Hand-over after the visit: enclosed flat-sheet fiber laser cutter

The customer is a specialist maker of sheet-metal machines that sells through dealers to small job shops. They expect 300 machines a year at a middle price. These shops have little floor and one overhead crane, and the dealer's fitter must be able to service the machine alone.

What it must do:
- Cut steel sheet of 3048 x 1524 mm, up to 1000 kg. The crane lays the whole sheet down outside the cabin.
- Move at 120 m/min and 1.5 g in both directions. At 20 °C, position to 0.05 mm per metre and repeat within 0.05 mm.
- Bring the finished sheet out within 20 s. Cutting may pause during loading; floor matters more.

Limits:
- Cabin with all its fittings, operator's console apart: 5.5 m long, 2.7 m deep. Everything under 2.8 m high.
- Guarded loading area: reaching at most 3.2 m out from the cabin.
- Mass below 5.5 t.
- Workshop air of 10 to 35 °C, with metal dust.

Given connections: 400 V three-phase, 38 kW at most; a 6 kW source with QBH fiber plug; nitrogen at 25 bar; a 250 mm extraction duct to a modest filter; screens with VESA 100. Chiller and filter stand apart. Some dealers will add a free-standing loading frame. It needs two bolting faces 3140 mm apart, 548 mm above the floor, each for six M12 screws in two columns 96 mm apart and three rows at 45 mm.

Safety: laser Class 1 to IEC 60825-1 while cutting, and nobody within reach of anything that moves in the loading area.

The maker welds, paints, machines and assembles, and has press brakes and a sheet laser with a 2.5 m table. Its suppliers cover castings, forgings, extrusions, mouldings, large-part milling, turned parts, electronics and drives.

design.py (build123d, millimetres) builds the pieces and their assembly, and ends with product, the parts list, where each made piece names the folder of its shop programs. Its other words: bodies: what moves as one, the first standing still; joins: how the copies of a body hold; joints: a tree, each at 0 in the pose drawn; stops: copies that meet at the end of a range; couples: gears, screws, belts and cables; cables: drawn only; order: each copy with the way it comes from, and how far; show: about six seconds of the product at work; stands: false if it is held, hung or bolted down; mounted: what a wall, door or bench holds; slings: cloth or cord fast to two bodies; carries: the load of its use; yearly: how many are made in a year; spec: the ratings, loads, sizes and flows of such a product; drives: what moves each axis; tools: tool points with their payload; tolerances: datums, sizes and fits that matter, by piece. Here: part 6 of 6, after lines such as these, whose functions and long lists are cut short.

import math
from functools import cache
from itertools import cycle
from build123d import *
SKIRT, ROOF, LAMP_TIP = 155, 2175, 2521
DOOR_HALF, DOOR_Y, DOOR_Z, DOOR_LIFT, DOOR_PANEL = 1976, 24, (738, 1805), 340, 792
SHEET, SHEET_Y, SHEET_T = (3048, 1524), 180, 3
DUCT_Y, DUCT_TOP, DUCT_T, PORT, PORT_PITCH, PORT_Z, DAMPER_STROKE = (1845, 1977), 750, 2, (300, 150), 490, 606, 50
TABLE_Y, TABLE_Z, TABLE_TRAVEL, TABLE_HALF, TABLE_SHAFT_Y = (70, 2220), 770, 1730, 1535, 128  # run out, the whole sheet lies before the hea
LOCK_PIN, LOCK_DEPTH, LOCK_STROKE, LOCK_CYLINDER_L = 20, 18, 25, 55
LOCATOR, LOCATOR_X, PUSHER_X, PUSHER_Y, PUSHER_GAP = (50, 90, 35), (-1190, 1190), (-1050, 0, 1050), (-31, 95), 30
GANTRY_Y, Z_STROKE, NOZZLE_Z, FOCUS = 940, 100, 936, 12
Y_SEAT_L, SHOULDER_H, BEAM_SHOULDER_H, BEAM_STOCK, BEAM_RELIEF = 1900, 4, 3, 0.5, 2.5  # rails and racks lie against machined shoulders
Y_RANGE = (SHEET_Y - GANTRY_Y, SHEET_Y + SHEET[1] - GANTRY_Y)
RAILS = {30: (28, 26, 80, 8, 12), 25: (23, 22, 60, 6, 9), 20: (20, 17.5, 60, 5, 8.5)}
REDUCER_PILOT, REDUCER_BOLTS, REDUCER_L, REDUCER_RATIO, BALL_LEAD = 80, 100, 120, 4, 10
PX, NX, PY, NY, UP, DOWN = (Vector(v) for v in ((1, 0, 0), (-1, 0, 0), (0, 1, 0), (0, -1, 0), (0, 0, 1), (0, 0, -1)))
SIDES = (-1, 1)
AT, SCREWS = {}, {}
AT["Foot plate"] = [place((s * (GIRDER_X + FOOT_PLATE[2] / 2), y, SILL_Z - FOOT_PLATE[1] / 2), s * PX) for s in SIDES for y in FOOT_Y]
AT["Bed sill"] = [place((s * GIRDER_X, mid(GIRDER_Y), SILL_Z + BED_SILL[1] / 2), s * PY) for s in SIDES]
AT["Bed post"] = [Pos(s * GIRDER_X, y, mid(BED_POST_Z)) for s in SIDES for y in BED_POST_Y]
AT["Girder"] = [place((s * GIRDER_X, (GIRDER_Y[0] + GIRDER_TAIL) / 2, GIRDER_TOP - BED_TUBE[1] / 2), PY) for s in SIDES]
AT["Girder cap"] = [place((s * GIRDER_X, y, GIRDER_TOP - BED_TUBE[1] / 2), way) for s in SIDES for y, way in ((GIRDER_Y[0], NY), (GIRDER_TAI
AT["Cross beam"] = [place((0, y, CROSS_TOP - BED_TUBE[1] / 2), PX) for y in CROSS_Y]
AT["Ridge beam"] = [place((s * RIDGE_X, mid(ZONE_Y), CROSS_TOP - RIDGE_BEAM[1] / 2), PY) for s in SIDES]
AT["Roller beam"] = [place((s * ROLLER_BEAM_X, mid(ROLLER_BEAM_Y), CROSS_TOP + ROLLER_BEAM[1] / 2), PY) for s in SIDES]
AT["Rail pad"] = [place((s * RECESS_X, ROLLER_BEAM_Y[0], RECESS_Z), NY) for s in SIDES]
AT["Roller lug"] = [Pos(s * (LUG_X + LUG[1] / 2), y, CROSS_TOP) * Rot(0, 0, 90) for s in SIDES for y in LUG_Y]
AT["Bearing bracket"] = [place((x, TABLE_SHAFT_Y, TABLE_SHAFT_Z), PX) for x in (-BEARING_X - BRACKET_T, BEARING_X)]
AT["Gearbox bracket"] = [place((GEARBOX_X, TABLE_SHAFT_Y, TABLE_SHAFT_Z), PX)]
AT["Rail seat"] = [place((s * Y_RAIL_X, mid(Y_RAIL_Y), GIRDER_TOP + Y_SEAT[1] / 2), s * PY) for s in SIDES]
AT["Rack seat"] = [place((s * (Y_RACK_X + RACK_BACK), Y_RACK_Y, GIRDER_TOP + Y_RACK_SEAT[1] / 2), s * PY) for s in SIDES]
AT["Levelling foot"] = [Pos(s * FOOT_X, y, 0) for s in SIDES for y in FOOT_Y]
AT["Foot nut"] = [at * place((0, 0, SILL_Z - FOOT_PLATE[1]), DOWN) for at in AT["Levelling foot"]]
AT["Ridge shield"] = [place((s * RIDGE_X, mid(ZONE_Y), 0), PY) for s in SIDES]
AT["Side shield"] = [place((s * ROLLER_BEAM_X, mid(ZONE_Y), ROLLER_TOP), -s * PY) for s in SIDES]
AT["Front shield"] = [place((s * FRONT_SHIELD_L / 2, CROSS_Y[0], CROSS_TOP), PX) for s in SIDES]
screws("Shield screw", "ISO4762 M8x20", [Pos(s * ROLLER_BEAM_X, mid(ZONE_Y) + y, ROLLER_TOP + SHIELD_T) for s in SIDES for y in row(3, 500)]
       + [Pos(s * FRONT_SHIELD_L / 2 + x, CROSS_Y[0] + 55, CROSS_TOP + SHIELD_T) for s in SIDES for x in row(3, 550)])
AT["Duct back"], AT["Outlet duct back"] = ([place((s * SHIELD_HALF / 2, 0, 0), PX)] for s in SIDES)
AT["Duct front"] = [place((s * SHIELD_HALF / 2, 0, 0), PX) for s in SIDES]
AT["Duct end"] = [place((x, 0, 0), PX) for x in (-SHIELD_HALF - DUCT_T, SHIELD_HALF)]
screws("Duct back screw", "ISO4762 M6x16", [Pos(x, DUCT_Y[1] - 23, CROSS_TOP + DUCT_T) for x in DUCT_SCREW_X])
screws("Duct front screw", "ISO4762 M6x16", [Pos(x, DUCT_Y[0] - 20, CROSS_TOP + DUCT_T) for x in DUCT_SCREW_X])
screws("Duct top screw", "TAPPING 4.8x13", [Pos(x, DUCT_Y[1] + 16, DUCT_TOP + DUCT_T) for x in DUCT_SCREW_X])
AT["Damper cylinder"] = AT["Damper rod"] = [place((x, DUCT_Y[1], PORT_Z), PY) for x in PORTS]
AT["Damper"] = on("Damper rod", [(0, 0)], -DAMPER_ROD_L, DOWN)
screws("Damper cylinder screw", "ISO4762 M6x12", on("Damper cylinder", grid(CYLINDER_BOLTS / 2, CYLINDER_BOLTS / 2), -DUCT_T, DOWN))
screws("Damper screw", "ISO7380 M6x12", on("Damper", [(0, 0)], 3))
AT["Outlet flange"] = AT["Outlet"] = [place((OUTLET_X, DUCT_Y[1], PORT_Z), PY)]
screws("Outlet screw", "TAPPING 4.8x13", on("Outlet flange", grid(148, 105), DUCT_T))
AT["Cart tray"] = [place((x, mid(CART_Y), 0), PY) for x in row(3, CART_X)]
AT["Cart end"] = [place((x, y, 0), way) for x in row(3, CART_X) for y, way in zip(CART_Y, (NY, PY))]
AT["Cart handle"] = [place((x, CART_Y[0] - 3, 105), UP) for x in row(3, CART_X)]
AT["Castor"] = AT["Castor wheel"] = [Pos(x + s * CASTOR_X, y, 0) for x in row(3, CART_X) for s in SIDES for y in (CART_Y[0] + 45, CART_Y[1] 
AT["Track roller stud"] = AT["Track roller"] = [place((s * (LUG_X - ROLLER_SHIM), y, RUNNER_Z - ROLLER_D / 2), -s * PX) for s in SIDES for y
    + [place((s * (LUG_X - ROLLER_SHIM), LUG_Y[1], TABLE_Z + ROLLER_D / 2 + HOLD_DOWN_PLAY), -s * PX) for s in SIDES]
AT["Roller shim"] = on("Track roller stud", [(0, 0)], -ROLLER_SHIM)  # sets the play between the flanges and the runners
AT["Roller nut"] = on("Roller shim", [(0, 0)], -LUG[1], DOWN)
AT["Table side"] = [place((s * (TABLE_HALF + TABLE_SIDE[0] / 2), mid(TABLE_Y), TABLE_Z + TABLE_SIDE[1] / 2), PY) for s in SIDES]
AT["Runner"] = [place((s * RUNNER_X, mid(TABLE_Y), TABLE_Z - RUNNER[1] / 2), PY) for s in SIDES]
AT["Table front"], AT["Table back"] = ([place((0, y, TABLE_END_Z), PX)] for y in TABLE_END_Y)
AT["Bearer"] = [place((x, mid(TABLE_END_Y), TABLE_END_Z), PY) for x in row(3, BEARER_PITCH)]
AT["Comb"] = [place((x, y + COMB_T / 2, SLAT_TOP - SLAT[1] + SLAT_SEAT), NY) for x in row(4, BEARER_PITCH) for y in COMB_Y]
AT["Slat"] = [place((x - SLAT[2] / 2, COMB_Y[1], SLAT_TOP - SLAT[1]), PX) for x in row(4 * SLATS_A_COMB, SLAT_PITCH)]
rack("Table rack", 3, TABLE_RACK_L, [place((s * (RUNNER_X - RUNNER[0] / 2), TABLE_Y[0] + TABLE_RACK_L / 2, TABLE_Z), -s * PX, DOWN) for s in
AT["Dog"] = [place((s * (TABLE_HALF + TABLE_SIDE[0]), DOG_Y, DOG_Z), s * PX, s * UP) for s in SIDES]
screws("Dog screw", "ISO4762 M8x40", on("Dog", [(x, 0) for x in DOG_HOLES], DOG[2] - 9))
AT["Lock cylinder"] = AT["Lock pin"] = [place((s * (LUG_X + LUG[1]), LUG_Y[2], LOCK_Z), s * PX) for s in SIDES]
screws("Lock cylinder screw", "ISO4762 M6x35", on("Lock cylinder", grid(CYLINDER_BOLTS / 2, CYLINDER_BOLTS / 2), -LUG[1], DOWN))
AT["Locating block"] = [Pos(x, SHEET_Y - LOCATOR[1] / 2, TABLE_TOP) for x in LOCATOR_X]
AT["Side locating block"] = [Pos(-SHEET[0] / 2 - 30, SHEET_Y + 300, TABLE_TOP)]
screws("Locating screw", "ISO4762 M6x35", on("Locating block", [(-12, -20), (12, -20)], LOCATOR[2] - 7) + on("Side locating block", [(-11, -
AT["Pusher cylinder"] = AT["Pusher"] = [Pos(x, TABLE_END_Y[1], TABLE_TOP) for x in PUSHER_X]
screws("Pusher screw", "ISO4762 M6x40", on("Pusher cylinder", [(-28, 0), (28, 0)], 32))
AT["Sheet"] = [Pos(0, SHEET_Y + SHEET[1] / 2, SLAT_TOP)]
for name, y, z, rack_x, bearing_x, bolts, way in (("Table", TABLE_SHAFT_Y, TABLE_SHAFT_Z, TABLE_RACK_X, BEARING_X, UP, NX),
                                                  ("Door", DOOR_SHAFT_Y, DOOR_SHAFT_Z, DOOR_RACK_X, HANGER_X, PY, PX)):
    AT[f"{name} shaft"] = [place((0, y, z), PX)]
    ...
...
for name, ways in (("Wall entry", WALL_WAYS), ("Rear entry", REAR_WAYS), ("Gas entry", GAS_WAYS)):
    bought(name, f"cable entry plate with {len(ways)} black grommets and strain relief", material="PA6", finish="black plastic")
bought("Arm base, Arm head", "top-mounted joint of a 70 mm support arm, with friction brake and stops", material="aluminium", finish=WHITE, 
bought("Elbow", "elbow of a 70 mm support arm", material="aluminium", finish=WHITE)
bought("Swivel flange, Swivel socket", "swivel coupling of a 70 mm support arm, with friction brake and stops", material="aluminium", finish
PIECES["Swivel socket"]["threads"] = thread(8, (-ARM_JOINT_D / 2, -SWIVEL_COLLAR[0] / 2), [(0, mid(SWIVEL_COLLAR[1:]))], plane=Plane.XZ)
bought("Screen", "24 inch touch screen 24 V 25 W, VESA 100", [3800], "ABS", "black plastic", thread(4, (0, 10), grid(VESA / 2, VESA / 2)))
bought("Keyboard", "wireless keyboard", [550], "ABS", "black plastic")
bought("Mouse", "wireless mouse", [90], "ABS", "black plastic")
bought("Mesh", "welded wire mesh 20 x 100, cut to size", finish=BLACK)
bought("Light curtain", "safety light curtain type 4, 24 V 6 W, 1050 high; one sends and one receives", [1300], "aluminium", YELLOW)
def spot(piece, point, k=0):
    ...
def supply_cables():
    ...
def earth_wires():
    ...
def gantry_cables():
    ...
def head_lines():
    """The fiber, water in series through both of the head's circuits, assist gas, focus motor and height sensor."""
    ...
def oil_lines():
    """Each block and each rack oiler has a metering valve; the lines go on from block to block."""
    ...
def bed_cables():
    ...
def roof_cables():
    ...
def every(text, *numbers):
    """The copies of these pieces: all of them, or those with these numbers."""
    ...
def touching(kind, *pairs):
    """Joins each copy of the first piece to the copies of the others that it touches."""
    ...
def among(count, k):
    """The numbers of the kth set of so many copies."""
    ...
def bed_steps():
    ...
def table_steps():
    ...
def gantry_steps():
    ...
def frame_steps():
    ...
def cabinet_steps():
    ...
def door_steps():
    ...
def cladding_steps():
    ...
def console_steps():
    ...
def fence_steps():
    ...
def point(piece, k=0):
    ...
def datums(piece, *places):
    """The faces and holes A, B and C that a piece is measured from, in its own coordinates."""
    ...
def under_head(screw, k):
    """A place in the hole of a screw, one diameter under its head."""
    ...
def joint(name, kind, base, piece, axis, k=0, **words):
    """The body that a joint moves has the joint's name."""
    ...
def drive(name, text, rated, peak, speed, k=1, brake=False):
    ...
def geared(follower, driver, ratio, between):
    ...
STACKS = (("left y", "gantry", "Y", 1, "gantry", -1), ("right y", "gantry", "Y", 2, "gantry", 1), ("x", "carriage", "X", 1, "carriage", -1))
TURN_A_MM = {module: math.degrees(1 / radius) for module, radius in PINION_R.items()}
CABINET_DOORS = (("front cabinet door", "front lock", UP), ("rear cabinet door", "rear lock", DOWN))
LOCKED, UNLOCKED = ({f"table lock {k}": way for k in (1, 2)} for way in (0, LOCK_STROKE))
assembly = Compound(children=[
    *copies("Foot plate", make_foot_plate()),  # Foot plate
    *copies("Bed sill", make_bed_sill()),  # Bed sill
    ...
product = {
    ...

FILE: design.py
    "pieces": PIECES,
    "bodies": {
        "frame": every("Foot plate, Bed sill, Girder"),
        "gantry": every("Y block, Y block screw, Left truck, Right truck, Beam, Beam screw, Beam dowel, Beam end plate, Beam end screw, X rail, X rail screw, X rack, X rack screw,"
                        "X stop, X stop screw, X buffer, X limit switch, X switch screw, Y striker, Y striker screw, Y reducer, Y motor, Y motor screw, X tray, X tray screw, X chain, X bellows, Y chain end, Y chain arm, Oil pump,"
                        "Truck top screw, Truck bellows screw")
        + every("Reducer plate", 1, 2) + every("Reducer screw, Mesh washer, Mesh screw", *among(8, 0)) + every("Chain screw", 3, 4) + every("Chain arm screw", 1, 2) + every("X bellows screw", 1, 2, 7, 8)
        + every("Rack oiler", 1, 2),
        "carriage": every("X block, X block screw, X striker, X striker screw, Carriage, Motor shelf, Motor shelf screw, X reducer, X motor, X motor screw, Z rail, Z rail screw, Screw bracket, Screw bracket screw,"
                          "Screw bearing, Lantern, Z motor, Z motor screw, Z stop bar, Z stop screw, Z limit switch, Z switch nut, Cheek, Cheek screw, Z cover, Z cover screw, X chain end, X chain arm, X chain arm screw")
        + every("Reducer plate", 3) + every("Reducer screw, Mesh washer, Mesh screw", *among(4, 2)) + every("Chain arm screw", 3, 4) + every("X bellows screw", 3, 4, 5, 6) + every("Rack oiler", 3),
        "slide": every("Z block, Z block screw, Slide, Nut housing, Nut housing screw, Ball nut, Ball nut screw, Cutting head, Head window, Head screw, Ceramic ring, Lock ring, Nozzle, Fiber plug, Fiber nut,"
                       "Height amplifier, Amplifier screw, Earth screw"),
        "focus": every("Focus lens"),
        "ball screw": every("Ball screw, Screw bearing ring, Screw lock nut, Coupling, Coupling screw, Z motor shaft"),
        **{f"{name} pinion": every(f"{axis} pinion, {axis} reducer output", k) for name, _, axis, k, *_ in STACKS},
        **{f"{name} rotor": every(f"{axis} motor shaft, {axis} reducer input, {axis} clamp screw", k) for name, _, axis, k, *_ in STACKS},
        "table": every("Table side, Table front, Table back, Runner, Bearer, Comb, Slat, Table rack, Table rack screw, Dog, Dog screw, Locating block, Side locating block,"
                       "Locating screw, Pusher cylinder, Pusher screw, Sheet, Table chain end, Table chain arm, Table chain arm screw") + every("Chain arm screw", 5, 6) + every("Earth stud", 2),
        **{f"table lock {k}": every("Lock pin", k) for k in (1, 2)},
        "service door": every("Service door, Service hinge leaf, Guard plate") + every("Earth stud", 7),
        "door": every("Door stile, Door beam, Door mullion, Window bar, Door end skin, Door lower skin, Door upper skin, Pane, Sensing edge, Door rail, Door rail screw, Door rack,"
                      "Rack nut, Door rack screw, Door stop, Door stop screw, Door buffer") + every("Earth stud", 4),
        **{f"{name.lower()} shaft": every(f"{name} shaft, {name} gearmotor sleeve, {name} bearing ring, {name} pinion, {name} pin, {name} set screw") for name in ("Table", "Door")},
        **{f"roller {k}": every("Track roller", k) for k in among(10, 0)},
        **{f"pusher {k}": every("Pusher", k) for k in among(3, 0)},
        **{f"damper {k}": every("Damper rod, Damper, Damper screw", k) for k in among(6, 0)},
        **{f"cart {k + 1}": every("Cart tray, Cart handle", k + 1) + every("Cart end", *among(2, k)) + every("Castor", *among(4, k)) for k in range(3)},
        **{f"wheel {k}": every("Castor wheel", k) for k in among(12, 0)},
        "arm": every("Arm head, Arm tube, Elbow, Drop tube, Swivel socket, Arm screw, Swivel stop screw"),
        "console": every("Swivel flange, Carrier, Carrier screw, Screen, Screen screw, Shelf, Mouse tray, Shelf stay, Ring web, Remote ring, Keyboard, Mouse"),
        **{door: every("Cabinet door, Latch, Latch nut", k + 1) + every("Hinge eye leaf", *among(2, k)) + every("Door leaf screw", *among(4, k)) + every("Earth stud", 5 + k)
           for k, (door, *_) in enumerate(CABINET_DOORS)},
        **{lock: every("Latch spindle, Latch tongue, Latch screw", k + 1) for k, (_, lock, _) in enumerate(CABINET_DOORS)},
    },
    "joins": touching(
        "weld",  # MAG fillets on tube and plate, stitch welds on skins and trays, stud welds for the earth studs
        ("Bed sill", "Foot plate, Bed post, Cross beam"), ("Bed post", "Girder, Cross beam"), ("Girder", "Girder cap, Rail seat, Rack seat"),
        ("Cross beam", "Ridge beam, Roller beam, Gearbox bracket"), ("Roller beam", "Rail pad, Roller lug, Bearing bracket"),
        ("Duct end", "Duct back, Outlet duct back"), ("Outlet", "Outlet flange"), ("Cart tray", "Cart end, Castor"), ("Cart end", "Cart handle"),
        ("Table side", "Table front, Table back, Runner"), ("Bearer", "Table front, Table back"), ("Comb", "Bearer, Table side"),
        ("End sill", "Rear sill, Left front rail, Right front sill, Left outrigger, Right outrigger, Frame post"), ("Frame post", "Left top rail, Right top rail"),
        ("Left column", "Left front rail, Left outrigger"), ("Right column", "Right front sill, Arm plate"), ("Guide lug", "Left column, Right column"),
        ("Cabinet post", "Left outrigger, Cabinet rail"), ("Cabinet rail", "Front purlin, Middle purlin"), ("Left top rail", "Left front rail, Rear top rail, Front purlin, Middle purlin"),
        ("Right top rail", "Rear top rail, Front purlin, Middle purlin, Arm plate"), ("Front purlin", "Roof stay, Arm plate, Hanger"), ("Header rail", "Roof stay"),
        ("Seam strip", "Rear sill, Rear top rail, End sill, Right top rail"), ("Front gutter", "Front purlin, Middle purlin"), ("Rear gutter", "Middle purlin, Rear top rail"),
        ("Service door", "Service hinge leaf, Guard plate"), ("Middle header", "Header strip"),
        ("Door beam", "Door stile, Door mullion, Door end skin, Door lower skin, Door upper skin"), ("Door mullion", "Window bar, Door end skin, Door lower skin, Door upper skin"),
        ("Door stile", "Door end skin"), ("Window bar", "Door lower skin, Door upper skin"),
        ("Left pillar", "Left pillar cap, Left pillar foot"), ("Right pillar", "Right pillar cap, Right pillar foot"),
        ("Left apron", "Right apron, Recess collar"), ("Right apron", "Recess collar, Apron stay"),
        ("Shelf", "Carrier, Mouse tray, Ring web"), ("Shelf stay", "Carrier, Mouse tray, Ring web"), ("Ring web", "Remote ring"),
        ("Earth stud", "Bed post, Table back, Frame post, Door beam, Cabinet door, Service door"),
        ("Fence post", "Fence foot, Post cap"), ("Mesh stile", "Mesh rail"))
    + [[f"Mesh-{k + 1}", stile, "weld"] for k in range(len(PANELS)) for stile in every("Mesh stile, Mesh rail", *among(2, k))]
    + touching("glue", ("Pane", "Window bar, Door mullion"), ("Sensing edge", "Door beam"), ("Keyhole window", "Left header, Right header"))
    + touching("crimp", ("Rack nut", "Door stile"), ("Collar nut", "Fence post"), ("Curtain nut", "Fence post"))
    + touching("rests", ("Slat", "Comb"), ("Ridge shield", "Ridge beam"), ("Keyboard", "Shelf"), ("Mouse", "Mouse tray"))
    + [["Sheet-1", slat, "rests"] for slat in every("Slat", 1, 22, 44)]
    + touching("press", ("Beam dowel", "Left truck, Right truck"), ("Standoff", "Drive plate"), ("Y pinion", "Y reducer output"), ("X pinion", "X reducer output"),
               ("Table pin", "Table shaft"), ("Door pin", "Door shaft"))
    + touching("clamp", ("Coupling", "Ball screw, Z motor shaft"), ("Y reducer input", "Y motor shaft"), ("X reducer input", "X motor shaft")),
    "joints": [
        joint("gantry", "slide", "frame", "Y block", PY, range=list(Y_RANGE)),
        joint("carriage", "slide", "gantry", "X block", PX, range=[-SHEET[0] / 2, SHEET[0] / 2]),
        joint("slide", "slide", "carriage", "Z block", UP, range=[-Z_STROKE, 0]),
        joint("focus", "slide", "slide", "Focus lens", UP, range=[-FOCUS, FOCUS]),
        joint("table", "slide", "frame", "Runner", NY, range=[0, TABLE_TRAVEL], after={"door": DOOR_LIFT, **UNLOCKED}),
        *(joint(f"table lock {k + 1}", "slide", "frame", "Lock pin", s * PX, k, range=[0, LOCK_STROKE]) for k, s in enumerate(SIDES)),
        joint("service door", "hinge", "frame", "Service hinge", DOWN, range=[0, 90], holds_by="hand"),
        joint("door", "slide", "frame", "Door block", UP, range=[0, DOOR_LIFT]),
        joint("ball screw", "hinge", "carriage", "Ball screw", UP),
        *(joint(f"{name} {part}", "hinge", base, f"{axis} pinion", UP, k - 1) for name, base, axis, k, *_ in STACKS for part in ("pinion", "rotor")),
        *(joint(f"{name.lower()} shaft", "hinge", "frame", f"{name} shaft", PX) for name in ("Table", "Door")),
        *(joint(f"roller {k}", "hinge", "frame", "Track roller", PX, k - 1) for k in among(10, 0)),
        *(joint(f"pusher {k}", "slide", "table", "Pusher", NY, k - 1, range=[0, PUSHER_GAP]) for k in among(3, 0)),  # of a stroke of 75, as far as the sheet
        *(joint(f"damper {k}", "slide", "frame", "Damper rod", PY, k - 1, range=[0, DAMPER_STROKE]) for k in among(6, 0)),
        # The carts roll freely on the floor and aren't guided
        *(joint(f"cart {k}", "slide", "frame", "Cart tray", NY, k - 1, range=[0, 2000], loose=True) for k in among(3, 0)),
        *({**joint(f"wheel {k + 1}", "hinge", f"cart {k // 4 + 1}", "Castor", PX), "at": list(spot("Castor", (0, 0, 37.5), k))} for k in range(12)),
        joint("arm", "hinge", "frame", "Arm base", UP, range=[-10, 90], holds_by=["Arm base-1", "Arm head-1"]),
        joint("console", "hinge", "arm", "Swivel flange", UP, range=[-SWIVEL_SWING, SWIVEL_SWING], holds_by=["Swivel socket-1", "Swivel flange-1"]),
        *(joint(door, "hinge", "frame", "Hinge pin leaf", axis, 2 * k, range=[0, 120], after={lock: 90}, holds_by="hand") for k, (door, lock, axis) in enumerate(CABINET_DOORS)),
        *(joint(lock, "hinge", door, "Latch", PX, k, range=[0, 90], holds_by=every("Latch, Latch spindle", k + 1)) for k, (door, lock, _) in enumerate(CABINET_DOORS)),
    ],
    "stops": [{"joint": "console", "at": s * SWIVEL_SWING, "between": ["Swivel stop screw-1", "Swivel flange-1"]} for s in SIDES],
    "couples": [
        *(geared(f"{name} pinion", slide, sense * TURN_A_MM[2], every(f"{axis} pinion, {axis} rack", k)) for name, _, axis, k, slide, sense in STACKS),
        *(geared(f"{name} rotor", f"{name} pinion", REDUCER_RATIO, every(f"{axis} reducer input, {axis} reducer output", k)) for name, _, axis, k, *_ in STACKS),
        geared("ball screw", "slide", -360 / BALL_LEAD, ["Ball screw-1", "Ball nut-1"]),
        geared("table shaft", "table", TURN_A_MM[3], ["Table pinion-1", "Table rack-1"]),
        geared("door shaft", "door", -TURN_A_MM[3], ["Door pinion-1", "Door rack-1"]),
    ],
    "slings": [[copy, "frame", "gantry"] for copy in every("Y bellows, Mirrored Y bellows")] + [[copy, "gantry", "carriage"] for copy in every("X bellows")],
    "drives": [
        drive("gantry", "Y motor, Y motor shaft", 2740, 6850, 2000),
        drive("carriage", "X motor, X motor shaft", 380, 1130, 2000),
        drive("slide", "Z motor, Z motor shaft", 710, 2140, 500, brake=True),
        drive("focus", "Cutting head, Focus lens", 20, 40, 100),
        drive("table", "Table gearmotor, Table gearmotor sleeve", 1880, 3400, 220, brake=True),
        drive("door", "Door gearmotor, Door gearmotor sleeve", 1880, 3400, 220, brake=True),
        *(drive(f"table lock {k}", "Lock cylinder, Lock pin", 290, 480, 100, k) for k in (1, 2)),
        *(drive(f"pusher {k}", "Pusher cylinder, Pusher", 580, 580, 100, k) for k in among(3, 0)),
        *(drive(f"damper {k}", "Damper cylinder, Damper rod", 410, 480, 200, k) for k in among(6, 0)),
    ],
    "tools": [{"on": "Nozzle-1", "at": point("Nozzle"), "payload_kg": 0}],
    # Rail 400 V three-phase with neutral, 76 A: mains cable 5 x 25 mm2 > Isolator (80 A) > 5 x 25 mm2 > Breakers.
    #   63 A > 4 x 16 mm2 > Laser source. 6 A > Air conditioner (230 V). 4 A > Power supply.
    #   25 A > 4 x 4 mm2 > Mains filter > Contactors > Drive breakers (10 A for each Y drive, 4 A for the others) > 4 x 1.5 mm2 to each drive and starter.
    #   Left Y drive, Right Y drive (8.4 A, 21 A peak), X drive (3.5 A, 11 A peak), Z drive (1.9 A, 5.7 A peak): each feeds its motor by an orange
    #     cable 4 x 1.5 mm2, that of Z with 2 x 0.75 mm2 more for the brake, and reads its encoder by a green one, through the drag chains.
    #   Door starter, Table starter (inverters, 2 A, 4 A peak): a cable 6 x 1.5 mm2 to each gearmotor and its brake, and one to its encoder.
    #     Both creep at 20 mm/s over the last 50 mm and stop at their switches; the door closes at 100 mm/s.
    # Rail 24 V, 20 A: Power supply > Terminals > Computer (4 A), Bus terminal, Safety controller, Height controller, the four servo drives' logic
    #   (0.5 A each, and 0.4 A for the Z brake), head's focus motor (2 A, with RS485), work lights, signal lamp and buttons.
    #   Bus terminal: inputs from the limit switches, the lock pins' switches, the door's upper switch, the buttons and the Safety controller (door shut,
    #     guards made); outputs to starters, Air valves, Valve board, oil pump, lamp and display; 0 to 10 V to the oxygen regulator, and its pressure back.
    #   Valve board (1 A, fed by the Safety controller): switches the three solenoid valves of the Gas valves. Height controller: one cable to the head's sensor.
    #   Computer: EtherCAT to the drives, Bus terminal and Height controller; one cable with 24 V to each screen and camera, and one to the source.
    #   Safety controller: two-channel inputs, and a cable to the stop input of every drive and starter. Stop button and Guard lock open the source's interlock,
    #     shut the gas and vent the air by the Dump valve at once; the drives brake under power (0.15 s), then lose their torque, the brakes fall and both
    #     contactors open. The light curtain stops table and door, and with the door open the gantry too, and vents the air. The sensing edge stops the
    #     closing door, which then runs up again. The door's lower switch stops it when shut, and only then is the source's interlock made.
    # Earth: mains cable > the Terminals' earth bar > a green-yellow wire each to bed, table, enclosure, door, service door, both cabinet doors and the
    #   head's slide; source, drives and motors by the fourth core of their cables.
    # Blue hoses: water to source and head; oxygen and nitrogen plug into the Gas valves outside and go on to the head, past the cabinet;
    #   air through the Dump valve to both sides of dampers, lock pins and, by the table's drag chain, pushers.
    # Yellow: the fiber, bent to 150 at least. Thin white lines: oil to the Y and X blocks and the three racks; the Z blocks and the ball nut are greased by hand.
    "cables": supply_cables() + earth_wires() + gantry_cables() + head_lines() + oil_lines() + bed_cables() + roof_cables(),
    "order": bed_steps() + table_steps() + gantry_steps() + frame_steps() + cabinet_steps() + door_steps() + cladding_steps() + console_steps() + fence_steps(),
    "show": [
        {"move": {"door": DOOR_LIFT, **UNLOCKED}, "seconds": 0.6},
        {"move": {"table": TABLE_TRAVEL}, "seconds": 1},
        {"move": {"table": 0}, "seconds": 1},
        {"move": {"gantry": -700, "carriage": -1400, **LOCKED}, "seconds": 0.7},
        {"move": {"slide": 3 - Z_STROKE, "focus": -4}, "seconds": 0.3},
        {"move": {"carriage": 1400}, "seconds": 1.4},
        {"move": {"door": 0, "damper 6": DAMPER_STROKE}, "seconds": 0.6, "light": True},
        {"move": {"gantry": 700}, "seconds": 0.7},
        {"move": {"carriage": 0}, "seconds": 0.7},
        {"move": {"gantry": 0, "slide": 0, "focus": 0, "damper 6": 0}, "seconds": 0.5},
    ],
    "carries": [{"on": every("Slat"), "newtons": 11000}],

    "tolerances": {
        # Datums of the beam: the lower rail's seat, its shoulder and a screw hole in a foot. Of a truck: its underside and two holes for the guide blocks.
        "Beam": datums("Beam", AT["X rail"][0], AT["X rail"][0] * Pos(0, -RAILS[25][0] / 2, BEAM_SHOULDER_H - 1), under_head("Beam screw", 0)),
        **{truck: datums(truck, AT[truck][0], under_head("Y block screw", 8 * k), under_head("Y block screw", 8 * k + 7)) for k, truck in enumerate(("Left truck", "Right truck"))},
        "together": [["Beam", "Left truck"], ["Beam", "Right truck"]],
    },
    "stands": False,
    "mounted": every("Levelling foot, Fence foot, Floor anchor"),
    "spec": {"size": [None, None, LAMP_TIP], "grams": 4800000, "volts": 400, "watts": 38000, "mates": [["Carrier-1", "VESA 100"]],
             "flows": [{"of": "nitrogen", "bar": 25, "in": list(spot("Cutting head", (54.5, 0, GAS_HOSE_Z))), "out": list(spot("Nozzle", (0, 0, 1))), "bore": 2}]},
}
